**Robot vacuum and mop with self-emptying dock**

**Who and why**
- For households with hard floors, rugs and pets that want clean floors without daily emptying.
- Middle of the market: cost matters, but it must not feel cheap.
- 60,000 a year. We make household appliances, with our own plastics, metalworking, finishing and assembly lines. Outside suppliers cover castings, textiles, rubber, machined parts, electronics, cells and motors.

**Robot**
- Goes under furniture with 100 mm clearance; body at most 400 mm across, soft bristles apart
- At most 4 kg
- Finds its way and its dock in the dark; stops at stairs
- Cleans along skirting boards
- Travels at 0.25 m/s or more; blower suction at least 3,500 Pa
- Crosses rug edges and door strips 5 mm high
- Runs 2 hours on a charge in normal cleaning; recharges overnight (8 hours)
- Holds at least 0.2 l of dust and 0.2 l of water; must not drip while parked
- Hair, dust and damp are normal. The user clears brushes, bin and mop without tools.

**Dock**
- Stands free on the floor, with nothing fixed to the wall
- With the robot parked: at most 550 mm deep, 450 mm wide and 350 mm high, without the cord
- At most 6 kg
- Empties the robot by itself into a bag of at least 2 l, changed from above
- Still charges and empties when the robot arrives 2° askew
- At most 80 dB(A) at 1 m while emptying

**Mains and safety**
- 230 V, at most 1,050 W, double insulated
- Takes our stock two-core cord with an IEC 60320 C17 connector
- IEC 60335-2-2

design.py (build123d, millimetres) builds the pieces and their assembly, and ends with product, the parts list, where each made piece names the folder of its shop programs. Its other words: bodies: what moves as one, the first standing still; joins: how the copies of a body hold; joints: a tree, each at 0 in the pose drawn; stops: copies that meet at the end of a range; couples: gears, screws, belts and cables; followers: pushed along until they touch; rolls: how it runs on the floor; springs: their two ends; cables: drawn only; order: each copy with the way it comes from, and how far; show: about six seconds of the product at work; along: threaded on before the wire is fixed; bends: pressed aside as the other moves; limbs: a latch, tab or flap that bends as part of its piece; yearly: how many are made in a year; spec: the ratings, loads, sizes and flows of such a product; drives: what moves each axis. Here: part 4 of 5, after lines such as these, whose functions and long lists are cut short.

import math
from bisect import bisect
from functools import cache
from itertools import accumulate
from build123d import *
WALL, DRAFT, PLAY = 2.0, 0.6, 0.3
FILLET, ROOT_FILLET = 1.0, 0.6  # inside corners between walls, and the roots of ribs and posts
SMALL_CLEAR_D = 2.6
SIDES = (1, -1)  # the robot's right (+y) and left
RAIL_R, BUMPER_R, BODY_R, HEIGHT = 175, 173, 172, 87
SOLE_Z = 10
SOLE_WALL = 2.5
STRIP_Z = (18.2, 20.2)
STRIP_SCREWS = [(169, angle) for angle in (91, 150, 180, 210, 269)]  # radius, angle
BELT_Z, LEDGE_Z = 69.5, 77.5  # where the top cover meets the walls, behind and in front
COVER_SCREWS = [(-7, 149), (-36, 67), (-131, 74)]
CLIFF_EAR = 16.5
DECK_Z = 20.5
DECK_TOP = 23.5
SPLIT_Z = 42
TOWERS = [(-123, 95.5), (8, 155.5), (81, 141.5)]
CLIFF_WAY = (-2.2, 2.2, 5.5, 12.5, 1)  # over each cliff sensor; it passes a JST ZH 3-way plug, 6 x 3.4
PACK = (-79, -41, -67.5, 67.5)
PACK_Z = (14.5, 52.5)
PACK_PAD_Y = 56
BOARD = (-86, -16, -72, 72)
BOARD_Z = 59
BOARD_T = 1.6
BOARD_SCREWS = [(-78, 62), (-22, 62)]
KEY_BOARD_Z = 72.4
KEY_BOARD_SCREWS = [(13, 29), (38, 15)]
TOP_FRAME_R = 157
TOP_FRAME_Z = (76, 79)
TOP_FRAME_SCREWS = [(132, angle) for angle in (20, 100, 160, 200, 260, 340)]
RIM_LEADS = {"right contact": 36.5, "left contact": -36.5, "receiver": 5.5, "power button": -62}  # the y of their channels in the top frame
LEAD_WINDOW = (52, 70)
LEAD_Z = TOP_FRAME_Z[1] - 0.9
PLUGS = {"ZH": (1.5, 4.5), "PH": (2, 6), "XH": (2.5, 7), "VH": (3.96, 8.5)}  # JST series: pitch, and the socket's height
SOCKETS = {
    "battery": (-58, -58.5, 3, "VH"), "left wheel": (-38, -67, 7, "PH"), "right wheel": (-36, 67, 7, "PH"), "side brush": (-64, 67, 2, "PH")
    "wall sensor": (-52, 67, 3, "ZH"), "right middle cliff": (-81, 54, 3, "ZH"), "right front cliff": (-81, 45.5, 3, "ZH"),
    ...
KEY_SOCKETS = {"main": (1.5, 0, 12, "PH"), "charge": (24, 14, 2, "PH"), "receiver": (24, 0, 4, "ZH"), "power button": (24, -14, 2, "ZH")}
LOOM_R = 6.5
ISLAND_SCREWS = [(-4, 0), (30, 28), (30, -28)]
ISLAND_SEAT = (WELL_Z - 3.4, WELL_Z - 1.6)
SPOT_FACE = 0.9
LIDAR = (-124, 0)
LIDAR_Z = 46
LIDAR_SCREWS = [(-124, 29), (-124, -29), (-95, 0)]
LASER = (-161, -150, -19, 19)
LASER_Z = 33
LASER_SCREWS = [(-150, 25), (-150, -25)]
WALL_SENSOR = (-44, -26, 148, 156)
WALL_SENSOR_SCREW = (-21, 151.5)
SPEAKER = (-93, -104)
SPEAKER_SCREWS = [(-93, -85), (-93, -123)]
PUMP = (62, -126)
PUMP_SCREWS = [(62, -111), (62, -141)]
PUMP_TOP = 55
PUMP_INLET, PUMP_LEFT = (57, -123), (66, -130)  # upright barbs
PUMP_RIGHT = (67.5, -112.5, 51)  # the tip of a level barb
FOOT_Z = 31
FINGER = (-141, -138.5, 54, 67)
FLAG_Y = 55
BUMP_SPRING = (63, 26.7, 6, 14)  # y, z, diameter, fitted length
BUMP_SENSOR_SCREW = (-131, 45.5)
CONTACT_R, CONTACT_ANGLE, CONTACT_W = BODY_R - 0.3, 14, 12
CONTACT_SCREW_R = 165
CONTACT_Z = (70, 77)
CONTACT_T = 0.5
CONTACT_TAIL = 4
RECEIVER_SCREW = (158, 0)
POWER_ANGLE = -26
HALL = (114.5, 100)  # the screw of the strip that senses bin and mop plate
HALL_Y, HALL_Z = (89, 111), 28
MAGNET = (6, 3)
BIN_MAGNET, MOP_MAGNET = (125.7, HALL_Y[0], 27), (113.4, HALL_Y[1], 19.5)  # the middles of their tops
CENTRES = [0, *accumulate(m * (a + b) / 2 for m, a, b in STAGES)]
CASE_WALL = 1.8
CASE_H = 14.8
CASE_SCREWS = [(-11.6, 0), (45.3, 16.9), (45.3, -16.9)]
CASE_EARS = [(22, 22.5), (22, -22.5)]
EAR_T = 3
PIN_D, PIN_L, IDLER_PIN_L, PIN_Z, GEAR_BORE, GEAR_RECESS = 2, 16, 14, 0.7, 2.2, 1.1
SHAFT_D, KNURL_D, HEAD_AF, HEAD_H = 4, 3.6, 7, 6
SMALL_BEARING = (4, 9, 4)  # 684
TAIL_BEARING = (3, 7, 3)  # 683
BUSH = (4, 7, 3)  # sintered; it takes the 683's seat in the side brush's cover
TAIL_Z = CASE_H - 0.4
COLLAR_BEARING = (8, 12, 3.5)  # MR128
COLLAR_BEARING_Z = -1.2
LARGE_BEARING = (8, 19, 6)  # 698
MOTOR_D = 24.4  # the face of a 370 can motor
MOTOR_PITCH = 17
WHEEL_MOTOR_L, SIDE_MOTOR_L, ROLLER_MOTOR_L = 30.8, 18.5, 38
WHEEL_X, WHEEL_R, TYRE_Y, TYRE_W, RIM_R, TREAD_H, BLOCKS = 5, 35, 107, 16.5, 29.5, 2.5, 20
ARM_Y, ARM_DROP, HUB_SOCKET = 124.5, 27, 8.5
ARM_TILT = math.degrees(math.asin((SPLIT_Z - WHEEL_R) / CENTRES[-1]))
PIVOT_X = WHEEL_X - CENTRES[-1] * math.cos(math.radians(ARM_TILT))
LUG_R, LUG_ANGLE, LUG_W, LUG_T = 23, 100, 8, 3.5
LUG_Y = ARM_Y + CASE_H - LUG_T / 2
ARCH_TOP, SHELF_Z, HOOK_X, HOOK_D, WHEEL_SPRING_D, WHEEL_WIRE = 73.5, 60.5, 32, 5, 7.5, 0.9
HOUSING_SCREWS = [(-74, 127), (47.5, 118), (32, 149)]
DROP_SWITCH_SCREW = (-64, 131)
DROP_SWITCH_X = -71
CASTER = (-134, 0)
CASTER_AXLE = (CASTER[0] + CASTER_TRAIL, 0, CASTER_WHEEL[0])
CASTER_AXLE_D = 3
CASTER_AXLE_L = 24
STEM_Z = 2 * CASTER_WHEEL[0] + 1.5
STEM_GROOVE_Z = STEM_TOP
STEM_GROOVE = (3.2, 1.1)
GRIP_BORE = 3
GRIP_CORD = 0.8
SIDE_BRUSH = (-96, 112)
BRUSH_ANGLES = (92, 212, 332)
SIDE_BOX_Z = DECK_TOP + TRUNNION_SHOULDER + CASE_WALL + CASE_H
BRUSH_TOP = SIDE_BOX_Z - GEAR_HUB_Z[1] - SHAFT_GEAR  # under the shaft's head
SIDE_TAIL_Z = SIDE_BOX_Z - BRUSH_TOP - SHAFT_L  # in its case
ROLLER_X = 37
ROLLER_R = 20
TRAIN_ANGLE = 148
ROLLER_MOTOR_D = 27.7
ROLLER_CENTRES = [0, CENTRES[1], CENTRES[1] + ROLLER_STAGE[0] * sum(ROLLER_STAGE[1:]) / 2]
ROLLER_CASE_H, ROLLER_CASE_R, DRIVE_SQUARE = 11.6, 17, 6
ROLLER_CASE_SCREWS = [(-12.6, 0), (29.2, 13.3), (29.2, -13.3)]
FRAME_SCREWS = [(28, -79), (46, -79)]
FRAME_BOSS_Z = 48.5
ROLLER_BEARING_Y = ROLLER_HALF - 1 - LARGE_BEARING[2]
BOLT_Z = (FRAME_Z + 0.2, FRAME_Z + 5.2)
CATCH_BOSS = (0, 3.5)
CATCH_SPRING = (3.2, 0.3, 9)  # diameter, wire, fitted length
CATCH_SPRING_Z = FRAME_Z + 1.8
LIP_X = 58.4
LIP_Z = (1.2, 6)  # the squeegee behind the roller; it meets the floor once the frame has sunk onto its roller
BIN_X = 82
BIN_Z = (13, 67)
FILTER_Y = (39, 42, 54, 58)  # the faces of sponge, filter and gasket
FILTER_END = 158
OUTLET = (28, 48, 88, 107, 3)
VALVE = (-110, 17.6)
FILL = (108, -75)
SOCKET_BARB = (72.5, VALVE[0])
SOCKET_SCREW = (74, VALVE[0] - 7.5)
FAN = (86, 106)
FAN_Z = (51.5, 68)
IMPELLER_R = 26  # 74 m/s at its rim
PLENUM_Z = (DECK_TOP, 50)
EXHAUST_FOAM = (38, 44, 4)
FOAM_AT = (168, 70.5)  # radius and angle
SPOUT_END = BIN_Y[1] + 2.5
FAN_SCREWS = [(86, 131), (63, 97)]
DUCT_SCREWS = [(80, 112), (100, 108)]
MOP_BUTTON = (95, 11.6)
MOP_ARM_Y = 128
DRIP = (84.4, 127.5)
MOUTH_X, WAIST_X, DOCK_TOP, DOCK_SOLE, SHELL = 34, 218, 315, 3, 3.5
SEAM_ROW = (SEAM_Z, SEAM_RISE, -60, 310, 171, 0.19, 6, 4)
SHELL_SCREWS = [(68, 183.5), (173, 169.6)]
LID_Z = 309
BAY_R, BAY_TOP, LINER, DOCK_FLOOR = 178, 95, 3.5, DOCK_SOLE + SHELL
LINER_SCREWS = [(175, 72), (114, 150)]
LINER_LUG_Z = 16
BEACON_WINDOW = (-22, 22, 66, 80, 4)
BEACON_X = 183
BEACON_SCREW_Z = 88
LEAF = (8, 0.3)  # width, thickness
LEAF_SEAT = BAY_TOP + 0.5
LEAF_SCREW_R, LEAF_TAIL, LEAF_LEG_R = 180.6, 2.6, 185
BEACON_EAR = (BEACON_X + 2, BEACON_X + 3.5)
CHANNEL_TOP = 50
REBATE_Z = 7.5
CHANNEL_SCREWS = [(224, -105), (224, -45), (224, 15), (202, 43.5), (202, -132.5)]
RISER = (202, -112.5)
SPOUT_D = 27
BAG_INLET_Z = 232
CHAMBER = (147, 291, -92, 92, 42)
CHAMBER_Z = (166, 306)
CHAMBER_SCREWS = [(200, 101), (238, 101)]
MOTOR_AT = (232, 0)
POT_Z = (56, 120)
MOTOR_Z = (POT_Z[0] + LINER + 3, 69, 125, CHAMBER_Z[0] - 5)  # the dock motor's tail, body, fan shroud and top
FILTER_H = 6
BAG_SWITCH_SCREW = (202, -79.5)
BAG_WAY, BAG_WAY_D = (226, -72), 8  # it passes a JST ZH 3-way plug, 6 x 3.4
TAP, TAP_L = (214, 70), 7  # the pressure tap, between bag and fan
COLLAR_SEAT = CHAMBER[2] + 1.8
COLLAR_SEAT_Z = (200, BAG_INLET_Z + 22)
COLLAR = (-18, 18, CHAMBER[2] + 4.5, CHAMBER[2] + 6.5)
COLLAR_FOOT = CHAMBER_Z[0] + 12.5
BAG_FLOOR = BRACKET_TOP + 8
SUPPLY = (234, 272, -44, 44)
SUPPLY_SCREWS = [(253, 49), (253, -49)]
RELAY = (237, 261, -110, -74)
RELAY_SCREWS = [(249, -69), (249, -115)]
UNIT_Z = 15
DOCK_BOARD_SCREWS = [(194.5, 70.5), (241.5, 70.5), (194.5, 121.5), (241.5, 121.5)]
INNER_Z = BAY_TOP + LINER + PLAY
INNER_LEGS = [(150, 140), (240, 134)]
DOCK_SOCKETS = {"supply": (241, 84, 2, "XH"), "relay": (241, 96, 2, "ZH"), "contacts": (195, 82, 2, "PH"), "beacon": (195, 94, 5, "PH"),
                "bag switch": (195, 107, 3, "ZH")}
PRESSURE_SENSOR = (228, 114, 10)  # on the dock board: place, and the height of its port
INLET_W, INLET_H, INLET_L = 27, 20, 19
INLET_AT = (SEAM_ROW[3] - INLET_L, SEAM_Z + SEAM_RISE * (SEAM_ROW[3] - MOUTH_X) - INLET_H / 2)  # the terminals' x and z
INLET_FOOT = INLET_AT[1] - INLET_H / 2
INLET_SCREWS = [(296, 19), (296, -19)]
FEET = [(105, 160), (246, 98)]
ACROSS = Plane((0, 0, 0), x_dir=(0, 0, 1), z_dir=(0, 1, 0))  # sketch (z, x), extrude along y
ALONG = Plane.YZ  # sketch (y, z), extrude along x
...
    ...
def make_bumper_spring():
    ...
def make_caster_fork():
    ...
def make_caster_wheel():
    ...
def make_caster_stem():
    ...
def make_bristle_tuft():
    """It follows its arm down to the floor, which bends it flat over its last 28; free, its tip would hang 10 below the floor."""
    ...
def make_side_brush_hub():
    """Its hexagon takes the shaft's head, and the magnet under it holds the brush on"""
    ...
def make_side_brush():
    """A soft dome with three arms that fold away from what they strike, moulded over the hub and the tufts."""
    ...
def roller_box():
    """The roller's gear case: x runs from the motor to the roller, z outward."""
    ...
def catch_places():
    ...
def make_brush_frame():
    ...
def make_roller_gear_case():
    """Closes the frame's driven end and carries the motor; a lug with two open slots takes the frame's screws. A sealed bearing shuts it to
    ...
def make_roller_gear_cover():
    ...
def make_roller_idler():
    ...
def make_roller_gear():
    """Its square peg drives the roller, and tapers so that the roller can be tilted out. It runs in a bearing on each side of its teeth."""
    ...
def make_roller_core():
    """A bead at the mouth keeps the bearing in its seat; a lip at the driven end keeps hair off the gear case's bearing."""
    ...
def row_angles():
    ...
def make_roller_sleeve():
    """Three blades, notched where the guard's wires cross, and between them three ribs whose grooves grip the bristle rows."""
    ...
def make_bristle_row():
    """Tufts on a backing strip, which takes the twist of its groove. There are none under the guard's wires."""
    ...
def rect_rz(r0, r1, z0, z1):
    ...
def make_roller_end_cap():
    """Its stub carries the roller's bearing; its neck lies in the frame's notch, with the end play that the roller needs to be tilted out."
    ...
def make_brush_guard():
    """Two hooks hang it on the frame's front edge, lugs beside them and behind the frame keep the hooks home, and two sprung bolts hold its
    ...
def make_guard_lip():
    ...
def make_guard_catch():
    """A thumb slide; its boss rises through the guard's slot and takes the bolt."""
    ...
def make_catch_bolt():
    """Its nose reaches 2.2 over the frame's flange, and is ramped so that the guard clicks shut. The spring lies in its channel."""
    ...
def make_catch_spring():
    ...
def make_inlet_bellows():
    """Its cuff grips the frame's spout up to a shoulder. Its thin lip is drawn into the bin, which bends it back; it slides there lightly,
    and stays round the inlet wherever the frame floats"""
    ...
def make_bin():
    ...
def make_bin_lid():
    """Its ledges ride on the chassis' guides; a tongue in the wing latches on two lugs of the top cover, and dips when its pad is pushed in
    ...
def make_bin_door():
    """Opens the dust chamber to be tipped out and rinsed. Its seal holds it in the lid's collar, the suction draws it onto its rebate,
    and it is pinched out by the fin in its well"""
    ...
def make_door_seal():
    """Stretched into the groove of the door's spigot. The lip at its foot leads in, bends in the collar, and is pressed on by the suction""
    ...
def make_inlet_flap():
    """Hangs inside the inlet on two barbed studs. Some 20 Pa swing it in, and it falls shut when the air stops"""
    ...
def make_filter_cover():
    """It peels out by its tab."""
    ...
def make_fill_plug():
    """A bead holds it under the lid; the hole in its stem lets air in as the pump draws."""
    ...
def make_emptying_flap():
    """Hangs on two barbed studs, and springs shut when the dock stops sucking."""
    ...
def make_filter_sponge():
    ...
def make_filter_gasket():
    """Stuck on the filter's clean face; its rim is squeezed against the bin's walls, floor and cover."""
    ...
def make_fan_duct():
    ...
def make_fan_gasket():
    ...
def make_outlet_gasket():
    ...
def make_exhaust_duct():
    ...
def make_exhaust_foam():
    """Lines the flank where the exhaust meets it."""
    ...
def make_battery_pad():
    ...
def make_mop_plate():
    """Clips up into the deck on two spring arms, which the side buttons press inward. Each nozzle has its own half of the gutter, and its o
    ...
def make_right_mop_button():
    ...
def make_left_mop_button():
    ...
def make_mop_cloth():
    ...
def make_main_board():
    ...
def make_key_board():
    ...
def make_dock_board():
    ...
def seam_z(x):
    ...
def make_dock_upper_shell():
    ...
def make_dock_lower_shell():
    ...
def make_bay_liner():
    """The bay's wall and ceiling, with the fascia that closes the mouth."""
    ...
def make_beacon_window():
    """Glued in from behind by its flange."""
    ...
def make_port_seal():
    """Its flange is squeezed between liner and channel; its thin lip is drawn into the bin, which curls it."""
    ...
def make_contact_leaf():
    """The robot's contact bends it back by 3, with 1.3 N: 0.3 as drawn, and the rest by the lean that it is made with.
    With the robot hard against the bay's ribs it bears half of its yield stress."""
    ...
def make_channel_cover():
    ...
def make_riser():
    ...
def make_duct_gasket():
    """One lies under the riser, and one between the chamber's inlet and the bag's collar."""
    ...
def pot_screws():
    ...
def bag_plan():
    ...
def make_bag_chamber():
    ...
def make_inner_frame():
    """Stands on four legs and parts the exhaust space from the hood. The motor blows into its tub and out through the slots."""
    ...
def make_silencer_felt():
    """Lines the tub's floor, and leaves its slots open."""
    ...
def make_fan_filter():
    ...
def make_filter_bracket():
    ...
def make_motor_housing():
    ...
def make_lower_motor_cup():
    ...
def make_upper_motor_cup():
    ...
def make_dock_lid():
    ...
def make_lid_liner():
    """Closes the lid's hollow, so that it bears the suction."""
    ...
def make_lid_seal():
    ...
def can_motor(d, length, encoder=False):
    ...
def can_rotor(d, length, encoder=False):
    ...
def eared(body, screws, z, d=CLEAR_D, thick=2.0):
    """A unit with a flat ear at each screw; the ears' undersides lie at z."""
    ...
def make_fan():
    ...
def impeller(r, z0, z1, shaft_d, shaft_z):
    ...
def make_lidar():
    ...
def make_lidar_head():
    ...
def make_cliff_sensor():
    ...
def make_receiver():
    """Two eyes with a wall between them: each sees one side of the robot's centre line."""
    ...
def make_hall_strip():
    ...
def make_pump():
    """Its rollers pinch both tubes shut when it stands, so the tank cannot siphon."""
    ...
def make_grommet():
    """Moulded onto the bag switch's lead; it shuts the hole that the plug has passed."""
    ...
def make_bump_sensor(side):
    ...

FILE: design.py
def drop_plunger(side, d=2, room=0.0):
    """The arm's lug holds it in; it follows the lug outward, and has tripped the switch once the wheel has dropped by 23."""
    return peg((side * LUG_Y, lug_at()[1]), d, DROP_SWITCH_X + 1 - room, lug_at()[0] - LUG_W / 2 - 0.02, 0, ALONG)


def make_drop_switch(side):
    x, y = DROP_SWITCH_SCREW
    body = slab(DROP_SWITCH_X, lug_at()[0] - LUG_W / 2 - 1.4, side * (LUG_Y - 3), side * (LUG_Y + 3), SHELF_Z + 0.5, SHELF_Z + 7)
    return eared(body, [(x, side * y)], SHELF_Z + 4, SMALL_CLEAR_D).cut(drop_plunger(side, 2.06, 0.6))


def make_power_button():
    return eared(slab(163, BODY_R - 3, -6, 6, *CONTACT_Z), [RECEIVER_SCREW], CONTACT_Z[1] - 2, SMALL_CLEAR_D).cut(power_plunger(5.06, 1))


def power_plunger(d=5, travel=0):
    return peg((0, sum(CONTACT_Z) / 2), d, BODY_R - 6 - travel, BODY_R + 0.4, 0, ALONG)


def make_battery():
    with BuildPart() as pack:
        join(pad(rect(*PACK_Z, *PACK[:2], 9), *PACK[2:], 0, on=ACROSS))
        fillet(pack.faces().filter_by(Axis.Y).edges(), FILLET)
    return pack.part


def make_filter():
    (y0, y1), z0, mid = FILTER_Y[1:3], BIN_Z[0] + WALL, (BIN_X + FILTER_END) / 2
    with BuildPart() as cartridge:
        join(pad(rect(z0, BIN_Z[1], BIN_X + 3, FILTER_END, FILLET), y0, y1, 0, on=ACROSS))
        cut(*[pad([(x, y), (x + 2, y + way * 9), (x + 4, y)][::-way], z0 + 2, BIN_Z[1] - 2, 0) for y, way, start in ((y0, 1, 6), (y1, -1, 9))
              for x in range(BIN_X + start, FILTER_END - 6, 6)])
        # The pull tab lies folded flat in a hollow of the frame's top
        cut(slab(mid - 20, mid + 20, y0 + 1, y1 - 1, BIN_Z[1] - 1.2))
        join(slab(mid - 20, mid + 10, y0 + 2, y1 - 2, BIN_Z[1] - 0.5, BIN_Z[1] - 0.1))
    return cartridge.part


def make_tank_valve():
    with BuildPart() as valve:
        join(peg(VALVE, 4.92, BIN_X, BIN_X + 4, 0, ALONG), peg(VALVE, 8, BIN_X - 1.6, BIN_X + 0.45, 0, ALONG),
             peg(VALVE, 3.5, BIN_X - 7, BIN_X, 0, ALONG))
        cut(peg(VALVE, 1.6, BIN_X - 8, BIN_X + 5, 0, ALONG))
    return valve.part


def make_tank_socket():
    """The tank's nipple plugs into it when the bin is pushed home."""
    (x, y), z = SOCKET_BARB, VALVE[1]
    body = slab(x - 3, BIN_X - 2.4, y - 3.2, y + 3.2, z - 3.2, DECK_Z).fuse(peg(SOCKET_BARB, 3.5, DECK_Z, DECK_TOP + 6, 0))
    return eared(body, [SOCKET_SCREW], DECK_Z - 2, SMALL_CLEAR_D).cut(peg(VALVE, 3.56, BIN_X, BIN_X - 7.6, 0, ALONG),
        peg(VALVE, 3.56, BIN_X - 3.2, BIN_X - 2, -30, ALONG), peg(VALVE, 1.6, x - 0.8, BIN_X, 0, ALONG),
        peg(SOCKET_BARB, 1.6, z, DECK_TOP + 7, 0))


def make_drip_nozzle():
    with BuildPart() as nozzle:
        revolve(section_rz([(0.6, -9), (1.2, -9), (1.96, -6), (1.96, 0), (3, 0), (3, 1), (1.4, 1), (1.4, 4), (1.75, 4), (1.2, 6.5), (0.6, 6.5)]),
                Axis.Z)
    return nozzle.part


def make_dock_motor():
    tail, body, shroud, top = MOTOR_Z
    with BuildPart() as motor:
        revolve(section_rz([(4.03, tail), (15, tail), (15, body), (36, body), (36, shroud), (52, shroud), (52, top), (18, top), (18, top - 2),
                            (50, top - 2), (50, shroud + 14), (4.03, shroud + 14)]), Axis.Z)
        cut(peg((0, 0), 41, body + 4, shroud + 4, 0), *[peg(polar(43, a), 10, shroud, shroud + 14, 0) for a in range(0, 360, 45)])
    return motor.part


def make_dock_rotor():
    tail, body, shroud, top = MOTOR_Z
    with BuildPart() as rotor:
        join(impeller(47, top - 4, shroud + 15, 8, tail + 1), peg((0, 0), 23, body + 4.2, body + 22, 0), peg((0, 0), 40, body + 22, shroud + 3.8, 0))
    return rotor.part


def make_dust_bag():
    """Its card collar has a handle above and, below, a tongue that presses the bag switch."""
    y0, x, (left, right, front, back) = CHAMBER[2], RISER[0], COLLAR
    body, top = bag_plan(), CHAMBER_Z[1] - 3
    with BuildPart() as bag:
        join(pad(body, BAG_FLOOR, top, 0), slab(x + left, x + right, front, back, BAG_INLET_Z - 20, top + 2),
             slab(x - 8, x + 8, front, back, COLLAR_FOOT, BAG_INLET_Z), peg((BAG_INLET_Z, x), SPOUT_D + 1, back, back + 4, 0, ACROSS))
        cut(pad(body, BAG_FLOOR + 1, top - 1, 0, 1), peg((BAG_INLET_Z, x), SPOUT_D - 1, y0, y0 + 12, 0, ACROSS),
            pad(rect(top - 12, top - 3, x - 12, x + 12, 3), y0, back, 0, on=ACROSS))
    return bag.part


def make_mains_inlet():
    """IEC 60320 C18. It fills a notch in the wall, and its two feet are screwed down onto posts."""
    back, z = SEAM_ROW[3], INLET_AT[1]
    face = rect(-INLET_W / 2, INLET_W / 2, z - INLET_H / 2, z + INLET_H / 2 + 0.2, 1)
    mouth = [(y, z + h, 1) for y, h in ((-12, -8), (12, -8), (12, 3), (7, 8), (-7, 8), (-12, 3))]
    with BuildPart() as inlet:
        join(eared(pad(face, INLET_AT[0], back, 0, on=ALONG), INLET_SCREWS, INLET_FOOT))
        cut(pad(mouth, back - 15.6, back + 2, 0, on=ALONG))
        join(*[slab(back - 16, back - 3.6, y - 1, y + 1, z - 4, z) for y in (7, -7)])
    return inlet.part


def make_beacon():
    """A wall between its two emitters gives a left and a right beam, which overlap only along the dock's centre line."""
    with BuildPart() as beacon:
        join(slab(BEACON_X, BEACON_X + 5, -18, 18, *BEACON_WINDOW[2:4]), slab(*BEACON_EAR, -4, 4, BEACON_WINDOW[2], BEACON_SCREW_Z + 4))
        cut(peg((0, BEACON_SCREW_Z), SMALL_CLEAR_D, BAY_R, BAY_R + 10, 0, ALONG),
            *[slab(BEACON_X, BEACON_X + 3.5, side * 0.6, side * 12, BEACON_WINDOW[2] + 4, BEACON_WINDOW[3] - 4) for side in SIDES])
    return beacon.part


def bag_plunger(d=2, room=0.0):
    return peg((RISER[0], sum(COLLAR[2:]) / 2), d, COLLAR_FOOT - 6 - room, COLLAR_FOOT, 0)


def make_bag_switch():
    x, floor = RISER[0], CHAMBER_Z[0] + SHELL
    body = slab(x - 6.5, x + 6.5, COLLAR[2] - 1.2, COLLAR[3] + 2.8, floor + 0.5, COLLAR_FOOT - 1)
    return eared(body, [BAG_SWITCH_SCREW], floor + 4, SMALL_CLEAR_D, 1.5).cut(bag_plunger(2.06, 0.6))


def pan_screw(d, length, tapping=True):
    head, high = (1.9 * d, 0.83 * d) if tapping else (5.6, 2.4)
    with BuildPart() as screw:
        revolve(section_rz([(0, -length), (d * (0.1 if tapping else 0.38), -length), (d / 2, -length + d * (0.8 if tapping else 0.12)), (d / 2, 0),
                            (head / 2, 0), (head / 2, 0.55 * high), (head / 3, high), (0, high)]), Axis.Z)
        cut(slab(-head / 4, head / 4, -0.3, 0.3, high / 2), slab(-0.3, 0.3, -head / 4, head / 4, high / 2))
    return screw.part


def tube(bore, d, length):
    with BuildPart() as part:
        revolve(section_rz(rect_rz(bore / 2, d / 2, 0, length)), Axis.Z)
    return part.part


def bearing_rings(bore, d, width):
    race = bore + 0.32 * (d - bore)
    return tube(bore, race, width), tube(race + 0.06, d, width)


def dowel(d, length):
    with BuildPart() as pin:
        Cylinder(d / 2, length, align=(Align.CENTER, Align.CENTER, Align.MIN))
        chamfer(pin.edges().filter_by(GeomType.CIRCLE), 0.2)
    return pin.part


def make_grip_ring():
    """It springs out over the caster's boss, and lets the caster be pulled out by hand."""
    with BuildPart() as ring_:
        Torus((GRIP_BORE + GRIP_CORD) / 2, GRIP_CORD / 2)
    return ring_.part


# ================================================================ places
def arm_place(side):
    way = polar(1, -ARM_TILT)
    return Plane((PIVOT_X, side * ARM_Y, SPLIT_Z), x_dir=(way[0], 0, way[1]), z_dir=(0, side, 0)).location


def down(at, z):
    """A screw driven downward, its head on z."""
    return Pos(*at, z)


def up(at, z):
    return Pos(*at, z) * Rot(180, 0, 0)


def sideways(x, y, z, side=1):
    """A piece whose z points to that side."""
    return Pos(x, y, z) * Rot(-90 * side, 0, 0)


def lengthways(x, y, z):
    return Pos(x, y, z) * Rot(0, 90, 0)


ARMS = [arm_place(side) for side in SIDES]
BOXES = [*ARMS, side_box()]  # right wheel, left wheel, side brush
ROLLER_BOX = roller_box()
ROLLER = sideways(ROLLER_X, 0, ROLLER_R)
WHEELS = [box * Pos(CENTRES[3], 0, TYRE_Y - ARM_Y) for box in ARMS]
SHAFTS = [*[wheel * Pos(0, 0, HUB_SOCKET) for wheel in WHEELS], Pos(*SIDE_BRUSH, BRUSH_TOP)]
BEARING_SEATS = [*[box * Pos(CENTRES[3], 0) for box in ARMS], ROLLER_BOX * Pos(ROLLER_CENTRES[2], 0, ROLLER_CASE_H)]
TAIL_SEATS = [box * Pos(CENTRES[3], 0, z) for box, z in zip(BOXES, (TAIL_Z, TAIL_Z, SIDE_TAIL_Z))]
COLLAR_BEARING_SEAT = ROLLER_BOX * Pos(ROLLER_CENTRES[2], 0, COLLAR_BEARING_Z)

if __name__ == "__main__":
    screw, small_screw, motor_screw, fan_screw = pan_screw(2.9, 9.5), pan_screw(2.2, 6.5), pan_screw(3, 5, False), pan_screw(3, 8, False)
    wheel_motor, wheel_rotor, pinion, pin = can_motor(MOTOR_D, WHEEL_MOTOR_L, True), can_rotor(MOTOR_D, WHEEL_MOTOR_L,
        True), make_motor_pinion(), dowel(PIN_D, PIN_L)
    first_gear, second_gear, output_gear, shaft, gear_cover = make_first_gear(), make_second_gear(), make_output_gear(), make_output_shaft(), make_gear_cover()
    hub, tyre, wheel_spring, bumper_spring, tuft, catch = make_wheel_hub(), make_tyre(), make_wheel_spring(), make_bumper_spring(), make_bristle_tuft(), make_guard_catch()
    bolt, catch_spring, battery_pad, nozzle, duct_gasket = make_catch_bolt(), make_catch_spring(), make_battery_pad(), make_drip_nozzle(), make_duct_gasket()
    cliff_sensor, contact, leaf, foot = make_cliff_sensor(), make_charging_contact(), make_contact_leaf(), peg((0, 0), 12, 0, -DOCK_SOLE, 17)
    (small_inner, small_outer), (large_inner, large_outer) = bearing_rings(*SMALL_BEARING), bearing_rings(*LARGE_BEARING)
    (tail_inner, tail_outer), (collar_inner, collar_outer) = bearing_rings(*TAIL_BEARING), bearing_rings(*COLLAR_BEARING)
    row, magnet = make_bristle_row(), dowel(*MAGNET)
    here, bin_mid = Location(), (BIN_Z[0] + WALL + BIN_Z[1]) / 2
    assembly = Compound(children=[
        here * make_chassis(),  # Chassis-1
        here * make_bottom_cover(),  # Bottom cover-1
        here * make_top_cover(),  # Top cover-1
        *[up(at, DECK_Z - WALL) * screw for at in both(*COVER_SCREWS)],  # Bottom cover screw
        *[up(at, BELT_Z - WALL) * screw for at in both(*TOWERS)],  # Top cover screw
        here * make_top_frame(),  # Top frame-1
        *[up(polar(*at), TOP_FRAME_Z[0] + SPOT_FACE) * small_screw for at in TOP_FRAME_SCREWS],  # Top frame screw
        here * make_button_island(),  # Button island-1
        here * make_keypad(),  # Keypad-1
        *[up(at, ISLAND_SEAT[0]) * small_screw for at in ISLAND_SCREWS],  # Island screw
        Pos(0, 0, KEY_BOARD_Z) * make_key_board(),  # Key board-1
        *[up(at, KEY_BOARD_Z) * small_screw for at in both(*KEY_BOARD_SCREWS)],  # Key board screw
        *[place * Pos(CONTACT_R, 0) * contact for place in contact_places()],  # Charging contact
        *[up(at, CONTACT_Z[1] - CONTACT_T) * small_screw for at in contact_screws()],  # Contact screw
        here * make_receiver(),  # Docking receiver-1
        up(RECEIVER_SCREW, CONTACT_Z[1] - 2) * small_screw,  # Receiver screw-1
        Rot(0, 0, POWER_ANGLE) * make_power_button(),  # Power button-1
        Rot(0, 0, POWER_ANGLE) * power_plunger(),  # Power button plunger-1
        up(rim_screws()[-1], CONTACT_Z[1] - 2) * small_screw,  # Power button screw-1
        here * make_bumper(),  # Bumper-1
        here * make_window(),  # Window-1
        here * make_bumper_strip(),  # Bumper strip-1
        *[up(polar(*at), STRIP_Z[0] + 1) * small_screw for at in STRIP_SCREWS],  # Strip screw
        *[lengthways(FINGER[1], side * BUMP_SPRING[0], BUMP_SPRING[1]) * bumper_spring for side in SIDES],  # Bumper spring
        here * make_bump_sensor(1),  # Right bump sensor-1
        here * make_bump_sensor(-1),  # Left bump sensor-1
        *[down(at, FOOT_Z + 2) * small_screw for at in both(BUMP_SENSOR_SCREW)],  # Bump sensor screw
        ARMS[0] * make_right_wheel_arm(),  # Right wheel arm-1
        ARMS[1] * make_left_wheel_arm(),  # Left wheel arm-1
        BOXES[2] * make_side_brush_case(),  # Side brush case-1
        *[box * gear_cover for box in BOXES],  # Gear cover
        *[box * down(at, CASE_H + CASE_WALL) * small_screw for box in BOXES for at in CASE_SCREWS],  # Gear cover screw
        *[box * wheel_motor for box in ARMS],  # Wheel motor
        *[box * wheel_rotor for box in ARMS],  # Wheel motor rotor
        BOXES[2] * can_motor(MOTOR_D, SIDE_MOTOR_L),  # Side brush motor-1
        BOXES[2] * can_rotor(MOTOR_D, SIDE_MOTOR_L),  # Side brush motor rotor-1
        ROLLER_BOX * can_motor(ROLLER_MOTOR_D, ROLLER_MOTOR_L),  # Roller motor-1
        ROLLER_BOX * can_rotor(ROLLER_MOTOR_D, ROLLER_MOTOR_L),  # Roller motor rotor-1
        *[box * down(at, CASE_WALL) * motor_screw for box in (*BOXES, ROLLER_BOX) for at in both((0, MOTOR_PITCH / 2))],  # Motor screw, thread lock
        *[box * pinion for box in (*BOXES, ROLLER_BOX)],  # Motor pinion
        *[box * Pos(x, 0, PIN_Z) * pin for box in BOXES for x in CENTRES[1:3]],  # Gear pin
        *[box * Pos(CENTRES[1], 0) * first_gear for box in BOXES],  # First gear
        *[box * Pos(CENTRES[2], 0) * second_gear for box in BOXES],  # Second gear
        *[box * Pos(CENTRES[3], 0) * output_gear for box in BOXES],  # Output gear
        *[place * shaft for place in SHAFTS],  # Output shaft
        *[place * small_inner for place in BEARING_SEATS],  # Output bearing inner ring
        *[place * small_outer for place in BEARING_SEATS],  # Output bearing outer ring
        *[place * tail_inner for place in TAIL_SEATS],  # Tail bearing inner ring
        *[place * tail_outer for place in TAIL_SEATS],  # Tail bearing outer ring
        BOXES[2] * Pos(CENTRES[3], 0, TAIL_Z) * tube(BUSH[0] + 0.04, *BUSH[1:]),  # Side brush bush-1
        COLLAR_BEARING_SEAT * collar_inner,  # Collar bearing inner ring-1
        COLLAR_BEARING_SEAT * collar_outer,  # Collar bearing outer ring-1
        *[place * hub for place in WHEELS],  # Wheel hub
        *[place * tyre for place in WHEELS],  # Tyre
        here * make_right_wheel_housing(),  # Right wheel housing-1
        here * make_left_wheel_housing(),  # Left wheel housing-1
        *[down(at, SPLIT_Z + 2.5) * screw for at in both(*HOUSING_SCREWS)],  # Wheel housing screw
        *[lengthways(HOOK_X - HOOK_D / 2 - WHEEL_SPRING_L, side * LUG_Y, lug_at()[1]) * wheel_spring for side in SIDES],  # Wheel spring
        here * make_drop_switch(1),  # Right drop switch-1
        here * make_drop_switch(-1),  # Left drop switch-1
        here * drop_plunger(1),  # Right drop switch plunger-1
        here * drop_plunger(-1),  # Left drop switch plunger-1
        *[down(at, SHELF_Z + 6) * small_screw for at in both(DROP_SWITCH_SCREW)],  # Drop switch screw
        *[down(spot(BOXES[2], *at)[:2], SIDE_BOX_Z - CASE_H + EAR_T) * screw for at in CASE_EARS],  # Side brush case screw
        Pos(*SIDE_BRUSH) * make_side_brush(),  # Side brush-1
        Pos(*SIDE_BRUSH) * make_side_brush_hub(),  # Side brush hub-1
        *[Pos(*SIDE_BRUSH) * Rot(0, 0, angle) * tuft for angle in BRUSH_ANGLES],  # Bristle tuft
        Pos(*CASTER) * make_caster_fork(),  # Caster fork-1
        Pos(*CASTER, STEM_Z) * make_caster_stem(),  # Caster stem-1
        Pos(*CASTER, STEM_GROOVE_Z + STEM_GROOVE[1] / 2) * make_grip_ring(),  # Caster grip ring-1
        sideways(*CASTER_AXLE) * make_caster_wheel(),  # Caster wheel-1
        sideways(*CASTER_AXLE) * Pos(0, 0, -CASTER_AXLE_L / 2) * dowel(CASTER_AXLE_D, CASTER_AXLE_L),  # Caster axle-1
        here * make_brush_frame(),  # Brush frame-1
        ROLLER_BOX * make_roller_gear_case(),  # Roller gear case-1
        ROLLER_BOX * make_roller_gear_cover(),  # Roller gear cover-1
        *[ROLLER_BOX * down(at, ROLLER_CASE_H + CASE_WALL) * small_screw for at in ROLLER_CASE_SCREWS],  # Roller cover screw
        *[down(at, FRAME_BOSS_Z + 2.4) * screw for at in FRAME_SCREWS],  # Frame screw
        ROLLER_BOX * Pos(ROLLER_CENTRES[1], 0, PIN_Z) * dowel(PIN_D, IDLER_PIN_L),  # Idler pin-1
        ROLLER_BOX * Pos(ROLLER_CENTRES[1], 0) * make_roller_idler(),  # Roller idler gear-1
        ROLLER_BOX * Pos(ROLLER_CENTRES[2], 0) * make_roller_gear(),  # Roller gear-1
        ROLLER * Rot(0, 0, 180 - TRAIN_ANGLE) * make_roller_core(),  # Roller core-1
        ROLLER * make_roller_sleeve(),  # Roller sleeve-1
        *[ROLLER * Rot(0, 0, angle) * row for angle in row_angles()],  # Bristle row
        ROLLER * Pos(0, 0, ROLLER_BEARING_Y) * large_inner,  # Roller bearing inner ring-1
        ROLLER * Pos(0, 0, ROLLER_BEARING_Y) * large_outer,  # Roller bearing outer ring-1
        ROLLER * make_roller_end_cap(),  # Roller end cap-1
        here * make_brush_guard(),  # Brush guard-1
        lengthways(LIP_X, 0, sum(LIP_Z) / 2) * make_guard_lip(),  # Guard lip-1
        *[place * catch for place in catch_places()],  # Guard catch
        *[place * bolt for place in catch_places()],  # Catch bolt
        *[place * down(CATCH_BOSS, BOLT_Z[1]) * small_screw for place in catch_places()],  # Catch screw
        *[place * sideways(0, -CATCH_SPRING[2], CATCH_SPRING_Z) * catch_spring for place in catch_places()],  # Catch spring
        here * make_inlet_bellows(),  # Inlet bellows-1
        here * make_fan_duct(),  # Fan duct-1
        Pos(*FAN, PLENUM_Z[1]) * make_fan_gasket(),  # Fan gasket-1
        here * make_fan(),  # Fan-1
        Pos(*FAN) * impeller(IMPELLER_R, FAN_Z[0] + 7, FAN_Z[1] - 2.5, 3, FAN_Z[1] + 4.9),  # Fan impeller-1
        *[up(at, PLENUM_Z[1] - WALL) * fan_screw for at in FAN_SCREWS],  # Fan screw, locking patch
        *[up(at, DECK_Z) * screw for at in DUCT_SCREWS],  # Duct screw
        sideways((OUTLET[2] + OUTLET[3]) / 2, SPOUT_END, (OUTLET[0] + OUTLET[1]) / 2, -1) * make_outlet_gasket(),  # Outlet gasket-1
        here * make_exhaust_duct(),  # Exhaust duct-1
        Rot(0, 0, FOAM_AT[1]) * lengthways(FOAM_AT[0] - EXHAUST_FOAM[2], 0, DECK_TOP + EXHAUST_FOAM[1] / 2) * make_exhaust_foam(),  # Exhaust foam-1
        here * make_bin(),  # Bin-1
        here * make_bin_lid(),  # Bin lid-1
        here * make_bin_door(),  # Bin door-1
        here * make_door_seal(),  # Door seal-1
        here * make_inlet_flap(),  # Inlet flap-1
        *[Pos(x, y, z - MAGNET[1]) * magnet for x, y, z in (BIN_MAGNET, MOP_MAGNET, (*SIDE_BRUSH, BRUSH_TOP - HEAD_H))],  # Magnet
        here * make_hall_strip(),  # Bin and mop sensor-1

        down(HALL, HALL_Z + BOARD_T) * small_screw,  # Bin sensor screw-1
        here * make_filter(),  # Pleated filter-1
        sideways((BIN_X + 3 + FILTER_END) / 2, FILTER_Y[0], bin_mid) * make_filter_sponge(),  # Filter sponge-1
        sideways((BIN_X + 3.6 + FILTER_END) / 2, FILTER_Y[2], bin_mid) * make_filter_gasket(),  # Filter gasket-1
        here * make_filter_cover(),  # Filter cover-1
        Pos(*FILL) * make_fill_plug(),  # Fill plug-1
        here * make_emptying_flap(),  # Emptying flap-1
        here * make_tank_valve(),  # Tank valve-1
        here * make_tank_socket(),  # Tank socket-1
        up(SOCKET_SCREW, DECK_Z - 2) * small_screw,  # Tank socket screw-1
        *[Pos(*at, DECK_TOP) * nozzle for at in both(DRIP)],  # Drip nozzle
        here * make_mop_plate(),  # Mop plate-1
        here * make_mop_cloth(),  # Mop cloth-1
        sideways(MOP_BUTTON[0], MOP_ARM_Y + WALL, MOP_BUTTON[1]) * make_right_mop_button(),  # Right mop button-1
        sideways(MOP_BUTTON[0], -MOP_ARM_Y - WALL, MOP_BUTTON[1], -1) * make_left_mop_button(),  # Left mop button-1
        here * make_battery(),  # Battery-1
        *[Pos((PACK[0] + PACK[1]) / 2, side * PACK_PAD_Y, SOLE_Z + SOLE_WALL) * battery_pad for side in SIDES],  # Battery pad
        Pos(0, 0, BOARD_Z) * make_main_board(),  # Main board-1
        *[down(at, BOARD_Z + BOARD_T) * small_screw for at in both(*BOARD_SCREWS)],  # Main board screw
        here * make_lidar(),  # Lidar-1
        Pos(*LIDAR) * make_lidar_head(),  # Lidar head-1
        *[down(at, LIDAR_Z + 2) * screw for at in LIDAR_SCREWS],  # Lidar screw
        here * eared(slab(*LASER, LASER_Z, LIDAR_Z - 1), LASER_SCREWS, LASER_Z, SMALL_CLEAR_D),  # Line laser-1
        *[down(at, LASER_Z + 2) * small_screw for at in LASER_SCREWS],  # Laser screw
        here * eared(slab(*WALL_SENSOR, SPLIT_Z, SPLIT_Z + 22), [WALL_SENSOR_SCREW], SPLIT_Z, SMALL_CLEAR_D),  # Wall sensor-1
        down(WALL_SENSOR_SCREW, SPLIT_Z + 2) * small_screw,  # Wall sensor screw-1
        *[place * cliff_sensor for place in cliff_places()],  # Cliff sensor
        *[place * up((0, CLIFF_EAR), -1.5) * small_screw for place in cliff_places()],  # Cliff sensor screw
        here * eared(peg(SPEAKER, 28, FOOT_Z, FOOT_Z + 9, 0), SPEAKER_SCREWS, FOOT_Z),  # Speaker-1
        here * make_pump(),  # Water pump-1
        *[down(at, FOOT_Z + 2) * screw for at in SPEAKER_SCREWS + PUMP_SCREWS],  # Unit screw
        here * make_dock_lower_shell(),  # Dock lower shell-1
        here * make_dock_upper_shell(),  # Dock upper shell-1
        *[up(at, seam_z(at[0]) - 4) * screw for at in both(*SHELL_SCREWS)],  # Shell screw
        here * make_bay_liner(),  # Bay liner-1
        *[down(at, LINER_LUG_Z + LINER) * screw for at in both(*LINER_SCREWS)],  # Liner screw
        here * make_beacon_window(),  # Beacon window-1
        here * make_beacon(),  # Beacon-1
        *[place * leaf for place in contact_places()],  # Contact leaf
        lengthways(BEACON_EAR[1], 0, BEACON_SCREW_Z) * small_screw,  # Beacon screw-1
        *[place * down((LEAF_SCREW_R, 0), LEAF_SEAT + LEAF[1]) * small_screw for place in contact_places()],  # Leaf screw
        here * make_port_seal(),  # Port seal-1
        here * make_channel_cover(),  # Channel cover-1
        *[up(at, REBATE_Z - WALL) * screw for at in CHANNEL_SCREWS],  # Channel screw
        here * make_inner_frame(),  # Inner frame-1
        *[down(at, LINER_LUG_Z + 2.5) * screw for at in both(*INNER_LEGS)],  # Inner frame screw
        Pos(0, 0, INNER_Z + SHELL) * make_silencer_felt(),  # Silencer felt-1
        here * make_riser(),  # Riser-1
        Pos(*RISER, CHANNEL_TOP + LINER) * duct_gasket,  # Duct gasket-1
        Pos(RISER[0], COLLAR_SEAT - lean(BAG_INLET_Z - COLLAR_SEAT_Z[0], 0.3), BAG_INLET_Z) * Rot(-89.7, 0, 0) * duct_gasket,  # Duct gasket-2
        here * make_bag_chamber(),  # Bag chamber-1
        *[down(at, LID_Z) * screw for at in both(*CHAMBER_SCREWS)],  # Chamber screw
        Pos(*MOTOR_AT) * make_motor_housing(),  # Motor housing-1
        *[up(at, CHAMBER_Z[0] - LINER) * screw for at in pot_screws()],  # Motor housing screw
        Pos(*MOTOR_AT) * make_lower_motor_cup(),  # Lower motor cup-1
        Pos(*MOTOR_AT) * make_upper_motor_cup(),  # Upper motor cup-1
        Pos(*MOTOR_AT) * make_dock_motor(),  # Dock motor-1
        Pos(*MOTOR_AT) * make_dock_rotor(),  # Dock motor rotor-1
        Pos(*MOTOR_AT, CHAMBER_Z[0] + SHELL) * make_fan_filter(),  # Fan filter-1
        Pos(*MOTOR_AT, CHAMBER_Z[0] + SHELL + FILTER_H) * make_filter_bracket(),  # Filter bracket-1
        here * make_dust_bag(),  # Dust bag-1
        here * make_bag_switch(),  # Bag switch-1
        here * bag_plunger(),  # Bag switch plunger-1
        down(BAG_SWITCH_SCREW, CHAMBER_Z[0] + SHELL + 5.5) * small_screw,  # Bag switch screw-1
        Pos(*BAG_WAY, CHAMBER_Z[0]) * make_grommet(),  # Grommet-1
        here * make_dock_lid(),  # Dock lid-1
        here * make_lid_liner(),  # Lid liner-1
        here * make_lid_seal(),  # Lid seal-1
        here * eared(slab(*SUPPLY, UNIT_Z, UNIT_Z + 28), SUPPLY_SCREWS, UNIT_Z),  # Power supply-1
        here * eared(slab(*RELAY, UNIT_Z, UNIT_Z + 20), RELAY_SCREWS, UNIT_Z),  # Motor relay-1
        *[down(at, UNIT_Z + 2) * screw for at in SUPPLY_SCREWS + RELAY_SCREWS],  # Dock unit screw
        Pos(0, 0, UNIT_Z) * make_dock_board(),  # Dock board-1
        *[down(at, UNIT_Z + BOARD_T) * screw for at in DOCK_BOARD_SCREWS],  # Dock board screw
        here * make_mains_inlet(),  # Mains inlet-1
        *[down(at, INLET_FOOT + 2) * screw for at in INLET_SCREWS],  # Inlet screw
        *[Pos(*at, DOCK_SOLE) * foot for at in both(*FEET)],  # Foot
    ])


# ================================================================ cables and hoses
def cable(d, finish, *points, body="chassis", first=None, last=None, twin=False, fork=None):
    """Through the points, each heading from its neighbour behind to its neighbour ahead. A point may begin with the body that carries it.
    A twin has its return beside it, and the two are d wide together; at a plug they fork, the coloured core to the lower pin, the plus."""
    spots = [Vector(*p[-3:]) for p in points]
    ways = [(b - a).normalized() for a, b in zip(spots, spots[1:])]
    ways = [Vector(first) if first else ways[0], *[(a + b).normalized() for a, b in zip(ways, ways[1:])], Vector(last) if last else ways[-1]]
    across = list(accumulate(ways, lambda side, way: (side - way * side.dot(way)).normalized(), initial=Vector(0.8, 0.6, 0)))[1:]
    if twin and fork:
        hand = -math.copysign(1, fork.dot(across[-1]))
        across = [side * hand for side in across[:-1]] + [fork * (-4 / d)]
    cores = [(d / 2, finish, d / 4), (d / 2, "black", -d / 4)] if twin else [(d, finish, 0)]
    return [{"d": thick, "finish": colour + " rubber",
             "through": [[p[0] if len(p) > 3 else body, list(at + side * shift), list(way)] for p, at, side, way in zip(points, spots, across, ways)]}
            for thick, colour, shift in cores]


def loom(d, finish, socket, *points, pin=0.0, first=None, twin=True):
    """A cable that arches over and comes straight into its plug, so many pitches from the plug's middle."""
    sockets, face, way, body = next(board for board in ((SOCKETS, BOARD_Z + BOARD_T, 1, "chassis"), (KEY_SOCKETS, KEY_BOARD_Z, -1, "chassis"),
                                                        (DOCK_SOCKETS, UNIT_Z + BOARD_T, 1, "dock")) if socket in board[0])
    x, y, pins, series = sockets[socket]
    pitch, height = PLUGS[series]
    half_pitch = (Vector(1, 0) if sockets is SOCKETS and abs(y) > 60 else Vector(0, 1)) * (pitch / 2)
    plug = Vector(x, y, face + way * height) + half_pitch * (2 * pin - (pins % 2 if twin else 0))
    arch = plug + (Vector(points[-1][-3] - plug.X, points[-1][-2] - plug.Y).normalized() + Vector(0, 0, way)) * LOOM_R
    return cable(d, finish, *points, tuple(arch), tuple(plug), body=body, first=first, last=(0, 0, -way), twin=twin, fork=half_pitch)


def lead(*route, **ends):
    return loom(*route, **ends, twin=False)


def side_looms(side, name):
    flip = lambda *points: [(*p[:-2], side * p[-2], p[-1]) for p in points]
    rear, middle, front = [spot(place, y=sum(CLIFF_WAY[2:4]) / 2) for place in cliff_places()[::2]]
    return [
        loom(2.4, "red", f"{name} wheel", *flip((f"{name} arm", -40.2, 85.7, 40.8), (-34, 78, 43), (-27, 79, 52), (-34, 82, 64)), pin=-2,
             first=(0, -side, 0)),
        loom(2, "yellow", f"{name} wheel", *flip((DROP_SWITCH_X, LUG_Y, 62.5), (-76.5, 132, 66), (-70, 115, 68), (-52, 90, 71)), pin=3,
             first=(-1, 0, 0)),
        loom(2, "grey", f"{name} rear cliff",
             *flip(rear, (40.5, 151, 30), (47.5, 146, 42), (48.5, 130, 54), (48.5, 104, 57), (34, 76, 62), (0, 44, 64)), first=(0, 0, 1)),
        loom(2, "grey", f"{name} middle cliff", *flip(middle, (-75.5, 135, 48), (-78, 124, 62), (-81, 98, 67), (-83, 74, 70)), first=(0, 0, 1)),
        loom(2, "grey", f"{name} front cliff", *flip(front, (-148, 37, 32), (-139, 36, 39), (-112, 37, 42), (-98, 38, 50), (-92, 42, 64)),
             first=(0, 0, 1)),
        loom(2, "blue", f"{name} bump", *flip((-129, FLAG_Y, FOOT_Z + 2.5), (-127, 51, 43), (-117, 40, 48), (-100, 33, 53), (-94, 35, 64)),
             first=(0, 0, 1)),
    ]


def channel(name):
    """The way of a rim lead: shut in between top frame and top cover while it crosses the bin, and down through the frame's window."""
    y = RIM_LEADS[name]
    edge = math.sqrt((TOP_FRAME_R - 6) ** 2 - y * y)
    return [(x, y, LEAD_Z) for x in (edge + 1, edge - 3, edge - 8, LEAD_WINDOW[1] + 6, LEAD_WINDOW[1] + 1, LEAD_WINDOW[1] - 3)] + [(58, y, 72)]


def contact_lead(side, finish, *points):
    tail = polar(CONTACT_SCREW_R - CONTACT_TAIL, side * CONTACT_ANGLE)
    return lead(1.4, finish, "charge", (*tail, CONTACT_Z[1] - CONTACT_T - 0.3), *channel("right contact" if side > 0 else "left contact"), *points,
                pin=side / 2, first=(-1, 0, 0))


def leaf_lead(side, finish, *points):
    return lead(1.6, finish, "contacts", (*polar(LEAF_LEG_R + LEAF[1], side * CONTACT_ANGLE), LEAF_SEAT - 2), *points, pin=-side / 2,
                first=(*polar(1, side * CONTACT_ANGLE), 0))


def mains(finish, y, *points, **ends):
    return cable(2.4, finish, (INLET_AT[0], y, INLET_AT[1]), *points, body="dock", first=(-1, 0, 0), **ends)


def hose(*points, **ends):
    return cable(3, "white", *points, last=(0, 0, -1), **ends)


def hose_arch(a, b):
    """A half circle over two upright runs, from the height of the pump's barbs."""
    middle, half = (Vector(a) + Vector(b)) / 2 + (0, 0, PUMP_TOP + 5), (Vector(a) - Vector(b)) / 2
    return [tuple(middle + half * across + (0, 0, half.length * up)) for across, up in (polar(1, angle) for angle in range(0, 181, 45))]


ROBOT_CABLES = [
    *side_looms(1, "right"), *side_looms(-1, "left"),
    # The pack's leads have a loop, so that it can be lowered out of its well and unplugged.
    cable(3.6, "red", (-71, -48, PACK_Z[1]), (-71, -60, 56), (-71.5, -72, 56.7), (-67, -91, 59), (-56, -88, 64),
          (SOCKETS["battery"][0] - 2, BOARD[2] + 7, 65), last=(0, 1, 0), twin=True, fork=Vector(2, 0)),
    lead(1.2, "red", "side brush", (-91.8, 56.8, 63.7), (-87, 61, 70), (-77, 66, 72), pin=-0.5, first=(0, 0, 1)),
    lead(1.2, "black", "side brush", (-109.7, 58.4, 63.7), (-104, 62, 70), (-77, 69, 73), pin=0.5, first=(0, 0, 1)),
    lead(1.4, "red", "roller", ("brush frame", 9.3, -45, 47.9), (6, -37, 53), (-4, -36, 65), pin=-0.5, first=(0, 1, 0)),
    lead(1.4, "black", "roller", ("brush frame", -0.3, -45, 32.7), (-4, -36, 38), (-8, -32, 54), (-8, -35, 67), pin=0.5, first=(0, 1, 0)),
    loom(2.6, "red", "fan", (FAN[0] - 19, FAN[1] - 2, 75.8), (59, 102, 74.6), (45, 90, 72), (8, 66, 71), pin=-1, first=(-1, 0, 0)),
    loom(2, "white", "lidar", (-103, 11.6, 52), (-96, 18, 56), (-93, 25, 65), pin=-1),
    loom(2, "white", "line laser", (LASER[1], 12, 38), (-135, 16, 38), (-106, 13, 40), (-94, 12, 50), (-92, 15, 64), pin=-1, first=(1, 0, 0)),
    loom(2, "white", "wall sensor", (-41, 152, SPLIT_Z + 22), (-41, 146, 69.8), (-41, 126, 71), (-46, 92, 72), first=(0, 0, 1)),
    loom(2, "red", "speaker", (SPEAKER[0], SPEAKER[1] + 6, FOOT_Z + 9), (-93, -91, 49), (-95, -60, 55), (-97, -34, 60), (-94, -28, 68),
         first=(0, 0, 1)),
    loom(2, "red", "pump", (PUMP[0], PUMP[1] + 10, 48), (58, -104, 53), (44, -92, 61), (12, -72, 67), first=(0, 1, 0)),
    loom(2, "yellow", "bin and mop", (HALL[0], HALL_Y[0] - 3, HALL_Z + 0.8), (112.5, 81.5, 26.5), (106, 79.5, 24.75), (101, 79.5, 24.75),
         (90, 79.5, 24.75),
         (84, 79.5, 24.75), (78.5, 78.5, 32), (77, 75, 52), (62, 68, 65), (20, 66, 66), (-4, 46, 68), pin=-1, first=(0, -1, 0)),
    # The top cover's one loom has a service loop ahead of the brush frame: the cover stands on its edge beside the robot while it is plugged.
    loom(4, "grey", "top", (*KEY_SOCKETS["main"][:2], KEY_BOARD_Z - PLUGS["PH"][1]), (1, 2, 52), (-4, 14, 38), (-10, 38, 31), (-21, 50, 31),
         (-31, 38, 32),
         (-31, 0, 33), (-28, -20, 35), (-17, -24, 41), (-9, -10, 50), (-7, -1, 64), first=(0, 0, -1)),
    loom(2, "grey", "receiver", (163, RIM_LEADS["receiver"], 75), *channel("receiver"), (44, 3, 64), pin=-1, first=(-1, 0, 0)),
    loom(2, "orange", "power button", (*spot(Rot(0, 0, POWER_ANGLE), 163, 4.5)[:2], 75), *channel("power button"), (46, -44, 65),
         first=(*polar(-1, POWER_ANGLE), 0)),
    contact_lead(1, "red", (44, 28, 63)), contact_lead(-1, "black", (52, -22, 63), (44, 4, 60)),
    # Water hoses: from the tank's socket to the pump, and from each of the pump's two tubes to its own nozzle
    hose((*SOCKET_BARB, DECK_TOP + 6), *hose_arch(SOCKET_BARB, PUMP_INLET), first=(0, 0, 1)),
    hose(*hose_arch(PUMP_LEFT, both(DRIP)[1]), (*both(DRIP)[1], DECK_TOP + 6.5), first=(0, 0, 1)),
    hose(PUMP_RIGHT, (70, -92, 55), (75, -60, 59), (75, 30, 59), (72, 60, 52), (66.5, 84, 41), (66, 108, 40), (68.5, 121, 41), (77, 127, 40),
         (*DRIP, DECK_TOP + 6.5), first=(0, 1, 0)),
]
DOCK_CABLES = [
    mains("brown", 7, (281, 13, 60), (283, 20, 47), (281, 25, 36), (SUPPLY[1], 26, 32), last=(-1, 0, 0)),
    mains("blue", -7, (281, -13, 60), (283, -20, 47), (281, -25, 36), (SUPPLY[1], -26, 32), last=(-1, 0, 0)),
    mains("brown", 7, (281, -2, 68), (280, -22, 66), (280, -52, 50), (273, -80, 31), (RELAY[1], -88, 27), last=(-1, 0, 0)),
    mains("blue", -7, (282, -16, 71), (284, -34, 66), (284, -56, 50), (276, -88, 31), (RELAY[1], -97, 27), last=(-1, 0, 0)),
    # The motor's lead, the bag switch's lead and the pressure hose each have a loop: they are plugged with the tower held 150 above the base.
    cable(4.8, "brown", (MOTOR_AT[0], -30, MOTOR_Z[1]), (MOTOR_AT[0], -30, POT_Z[0] + 1), (238, -41, 49), (252, -56, 55), (270, -74, 70),
          (274, -98, 82),
          (255, -115, 88), (233, -104, 86), (233, -84, 74), (246, -80, 60), (249, -91, 46), (249, -92, UNIT_Z + 20), body="dock", first=(0, 0, -1),
          last=(0, 0, -1), twin=True, fork=Vector(2, 0)),
    loom(3, "red", "supply", (250, SUPPLY[3], 35), (247, 58, 35), (244, 70, 32), first=(0, 1, 0)),
    loom(2, "grey", "relay", (254, RELAY[3], 28), (254, -62, 33), (252, -50, 45), (249, 0, 47), (253, 56, 46), (254, 84, 35), first=(0, 1, 0)),
    leaf_lead(1, "red", (190, 50, 88), (196, 60, 68), (196, 68, 38)),
    leaf_lead(-1, "black", (189, -46, 87), (188, -34, 66), (185, -15, 59), (185, 15, 59), (189, 45, 57), (192, 68, 36)),
    loom(2, "white", "beacon", (BEACON_X + 3, 18, 73), (189, 28, 71), (195, 52, 60), (199, 80, 38), pin=-1, first=(0, 1, 0)),
    loom(2, "yellow", "bag switch", (RISER[0] + 6.5, COLLAR[3] + 1, 175), (215, -80, 179), (222, -74, 180), (*BAG_WAY, 174), (*BAG_WAY, 168),
         (*BAG_WAY, 150),
         (*BAG_WAY, 110), (*BAG_WAY, 96), (240, -60, 88), (264, -44, 88), (282, -14, 88), (282, 14, 88), (272, 56, 80), (256, 104, 62),
         (218, 128, 44),
         (202, 116, 34), first=(1, 1, 0.6)),
    cable(4, "white", (*TAP, CHAMBER_Z[0] - TAP_L), (*TAP, 120), (*TAP, 96), (200, 86, 78), (174, 112, 76), (170, 134, 76), (192, 150, 76),
          (216, 141, 72),
          (227, 120, 54), (*PRESSURE_SENSOR[:2], UNIT_Z + BOARD_T + PRESSURE_SENSOR[2]), body="dock", first=(0, 0, -1), last=(0, 0, -1)),
]


# ================================================================ product
WHITE = "#f4f4f4 plastic"
GREY = "#b9bbbd plastic"
DARK = "#4a4b4d plastic"
BLACK = "#1c1c1e plastic"
NATURAL = "#eeeadc plastic"
MOTOR_SCREW = "Motor screw, thread lock"
FAN_SCREW = "Fan screw, locking patch"
HANDS = [(1, 1, "Right"), (2, -1, "Left")]  # copy, side, name
X = (1, 0, 0)
Y = (0, 1, 0)
Z = (0, 0, 1)
BACK = (-1, 0, 0)
LEFT = (0, -1, 0)
BELOW = (0, 0, -1)


def made(material, finish, *names, **more):
    return {name: {"folder": name.lower().replace(" ", "_"), "material": material, "finish": finish, **more} for name in names}


def bought(what, *names, **more):
    return {name: {"bought": what, **more} for name in names}


def unit(what, grams, *names, finish=BLACK, material="ABS", **more):
    return bought(what, *names, grams=grams, finish=finish, material=material, **more)


def tapped(points, z0, z1):
    return [{"male": False, "d": 3, "pitch": 0.5, "from": [*at, z0], "to": [*at, z1]} for at in points]


def motor(what, name, grams, rotor_grams):
    face = tapped(both((0, MOTOR_PITCH / 2)), 0, -4)
    return unit(what, grams, name, finish="zinc steel", material="steel", threads=face) | unit(what, rotor_grams, name + " rotor", finish="steel",
        material="steel")


def copies(name, last, first=1):
    return [f"{name}-{k}" for k in range(first, last + 1)]


def put(names, way=None, travel=30, **more):
    return {"put": [names] if isinstance(names, str) else names, **({"from": list(way), "travel": travel} if way else {}), **more}


def group(name, steps, way, travel):
    return [{"group": name, "steps": steps}, put("@" + name, way, travel)]


def hinge(name, on, at, axis, **more):
    return {"name": name, "type": "hinge", "on": on, "moves": name, "at": list(at), "axis": list(axis), **more}


def slide(name, on, at, axis, start, end, **more):
    return {"name": name, "type": "slide", "on": on, "moves": name, "at": list(at), "axis": list(axis), "range": [start, end], **more}


def opposite(way):
    return tuple(-v for v in way)


# The three like gearboxes: number, the driven axis, the body that carries it, its case, its motor, and the way that its cover faces.
TRAINS = [(1, "right wheel", "right arm", "Right wheel arm-1", "Wheel motor-1", Y),
          (2, "left wheel", "left arm", "Left wheel arm-1", "Wheel motor-2", LEFT),
          (3, "side brush", "chassis", "Side brush case-1", "Side brush motor-1", BELOW)]
rotor_of = lambda stator: stator.replace("-", " rotor-")
rings = lambda k, kind="Output": [f"{kind} bearing inner ring-{k}", f"{kind} bearing outer ring-{k}"]
case_copies = lambda k, case, stator: [case, stator, f"Gear cover-{k}", rings(k)[1], rings(k, "Tail")[1],
                                       *copies("Gear cover screw", 3 * k, 3 * k - 2),
                                       *copies(MOTOR_SCREW, 2 * k, 2 * k - 1), *copies("Gear pin", 2 * k, 2 * k - 1)]


def train_steps(k, case, stator, way):
    """A wheel's shaft comes through the case's bearing before its gear is pressed on; the side brush's comes last, through the cover's bush."""
    in_case, in_cover = (rings(k), rings(k, "Tail")) if k < 3 else (rings(k, "Tail"), "Side brush bush-1")
    start = [put(case), put(copies("Gear pin", 2 * k, 2 * k - 1), way), put(in_case, way), put([stator, rotor_of(stator)], opposite(way), 40),
             put(copies(MOTOR_SCREW, 2 * k, 2 * k - 1), way), put(f"Motor pinion-{k}", way), put(f"First gear-{k}", way),
             put(f"Second gear-{k}", way)]
    close = [put(f"Output gear-{k}", way), *group(f"cover {k}", [put(f"Gear cover-{k}"), put(in_cover, opposite(way))], way, 30),
             put(copies("Gear cover screw", 3 * k, 3 * k - 2), way)]
    wheel = group(f"wheel {k}", [put(f"Wheel hub-{k}"), put(f"Tyre-{k}", opposite(way)), put(f"Output shaft-{k}", opposite(way), 40)], opposite(way),
                  40)
    return start + (wheel + close if k < 3 else close + [put("Output shaft-3", way, 40)])


DOCK_COPIES = [*[f"{name}-1" for name in ("Dock lower shell", "Dock upper shell", "Bay liner", "Beacon window", "Beacon", "Port seal",
                                          "Channel cover", "Inner frame", "Silencer felt", "Riser", "Bag chamber", "Motor housing", "Lower motor cup",
                                         "Upper motor cup", "Dock motor", "Fan filter", "Filter bracket", "Bag switch", "Bag switch screw",
                                          "Power supply", "Motor relay", "Dock board", "Mains inlet", "Beacon screw", "Grommet")],
               *[copy for name, count in (("Shell screw", 4), ("Liner screw", 4), ("Inner frame screw", 4), ("Contact leaf", 2), ("Leaf screw", 2),
                                          ("Channel screw", 5), ("Chamber screw", 4), ("Motor housing screw", 4), ("Dock unit screw", 4),
                                          ("Dock board screw", 4), ("Inlet screw", 2), ("Foot", 4), ("Duct gasket", 2)) for copy in copies(name,
                                                                                                                                           count)]]

product = {
    "name": "Robot vacuum and mop with self-emptying dock",
    "yearly": 60000,
    "pieces": {
        **made("ABS", WHITE, "Chassis", "Bottom cover", "Top cover", "Top frame", "Bumper", "Bumper strip", "Fan duct", "Mop plate",
               "Right mop button", "Left mop button", "Bay liner", "Riser"),
        **made("ABS V0", WHITE, "Dock upper shell", "Dock lower shell", "Inner frame"),
        **made("ABS V0", GREY, "Bag chamber"),
        **made("ABS", GREY, "Button island", "Lid liner"),
        **made("ABS", DARK, "Brush frame", "Brush guard", "Dock lid", "Wheel hub", "Roller core"),
        **made("ABS", BLACK, "Right wheel housing", "Left wheel housing"),
        **made("ABS", "#bcd9e6 plastic", "Bin", "Bin lid", "Bin door"),
        **made("PC", "#101012 plastic", "Window", "Beacon window"),
        **made("PC", "clear", "Channel cover"),
        **made("PA6-GF30", BLACK, "Right wheel arm", "Left wheel arm", "Side brush case", "Gear cover", "Roller gear case", "Roller gear cover"),
        **made("acetal (POM)", NATURAL, "Motor pinion", "First gear", "Second gear", "Output gear", "Roller idler gear", "Roller gear"),
        **made("acetal (POM)", WHITE, "Caster fork"),
        **made("acetal (POM)", DARK, "Caster wheel", "Roller end cap", "Guard catch", "Catch bolt"),
        **made("PP", WHITE, "Side brush hub", "Filter bracket"),
        **made("TPE", "#dcdcdc rubber", "Side brush"),
        **made("PBT-GF30 V0", BLACK, "Motor housing"),
        **made("felt", "#8c8c8c fabric", "Silencer felt"),
        **made("TPE", "#2b2b2d rubber", "Tyre", "Roller sleeve", "Emptying flap", "Filter cover", "Port seal"),
        **made("silicone", "#a9abad rubber", "Keypad", "Inlet bellows", "Fill plug", "Lid seal", "Door seal", "Inlet flap"),
        **made("rubber EPDM", "black rubber", "Exhaust duct", "Fan gasket", "Guard lip", "Lower motor cup", "Upper motor cup"),
        **made("foam", "#303032 foam", "Filter sponge", "Filter gasket", "Outlet gasket", "Duct gasket", "Exhaust foam", "Battery pad", "Fan filter"),
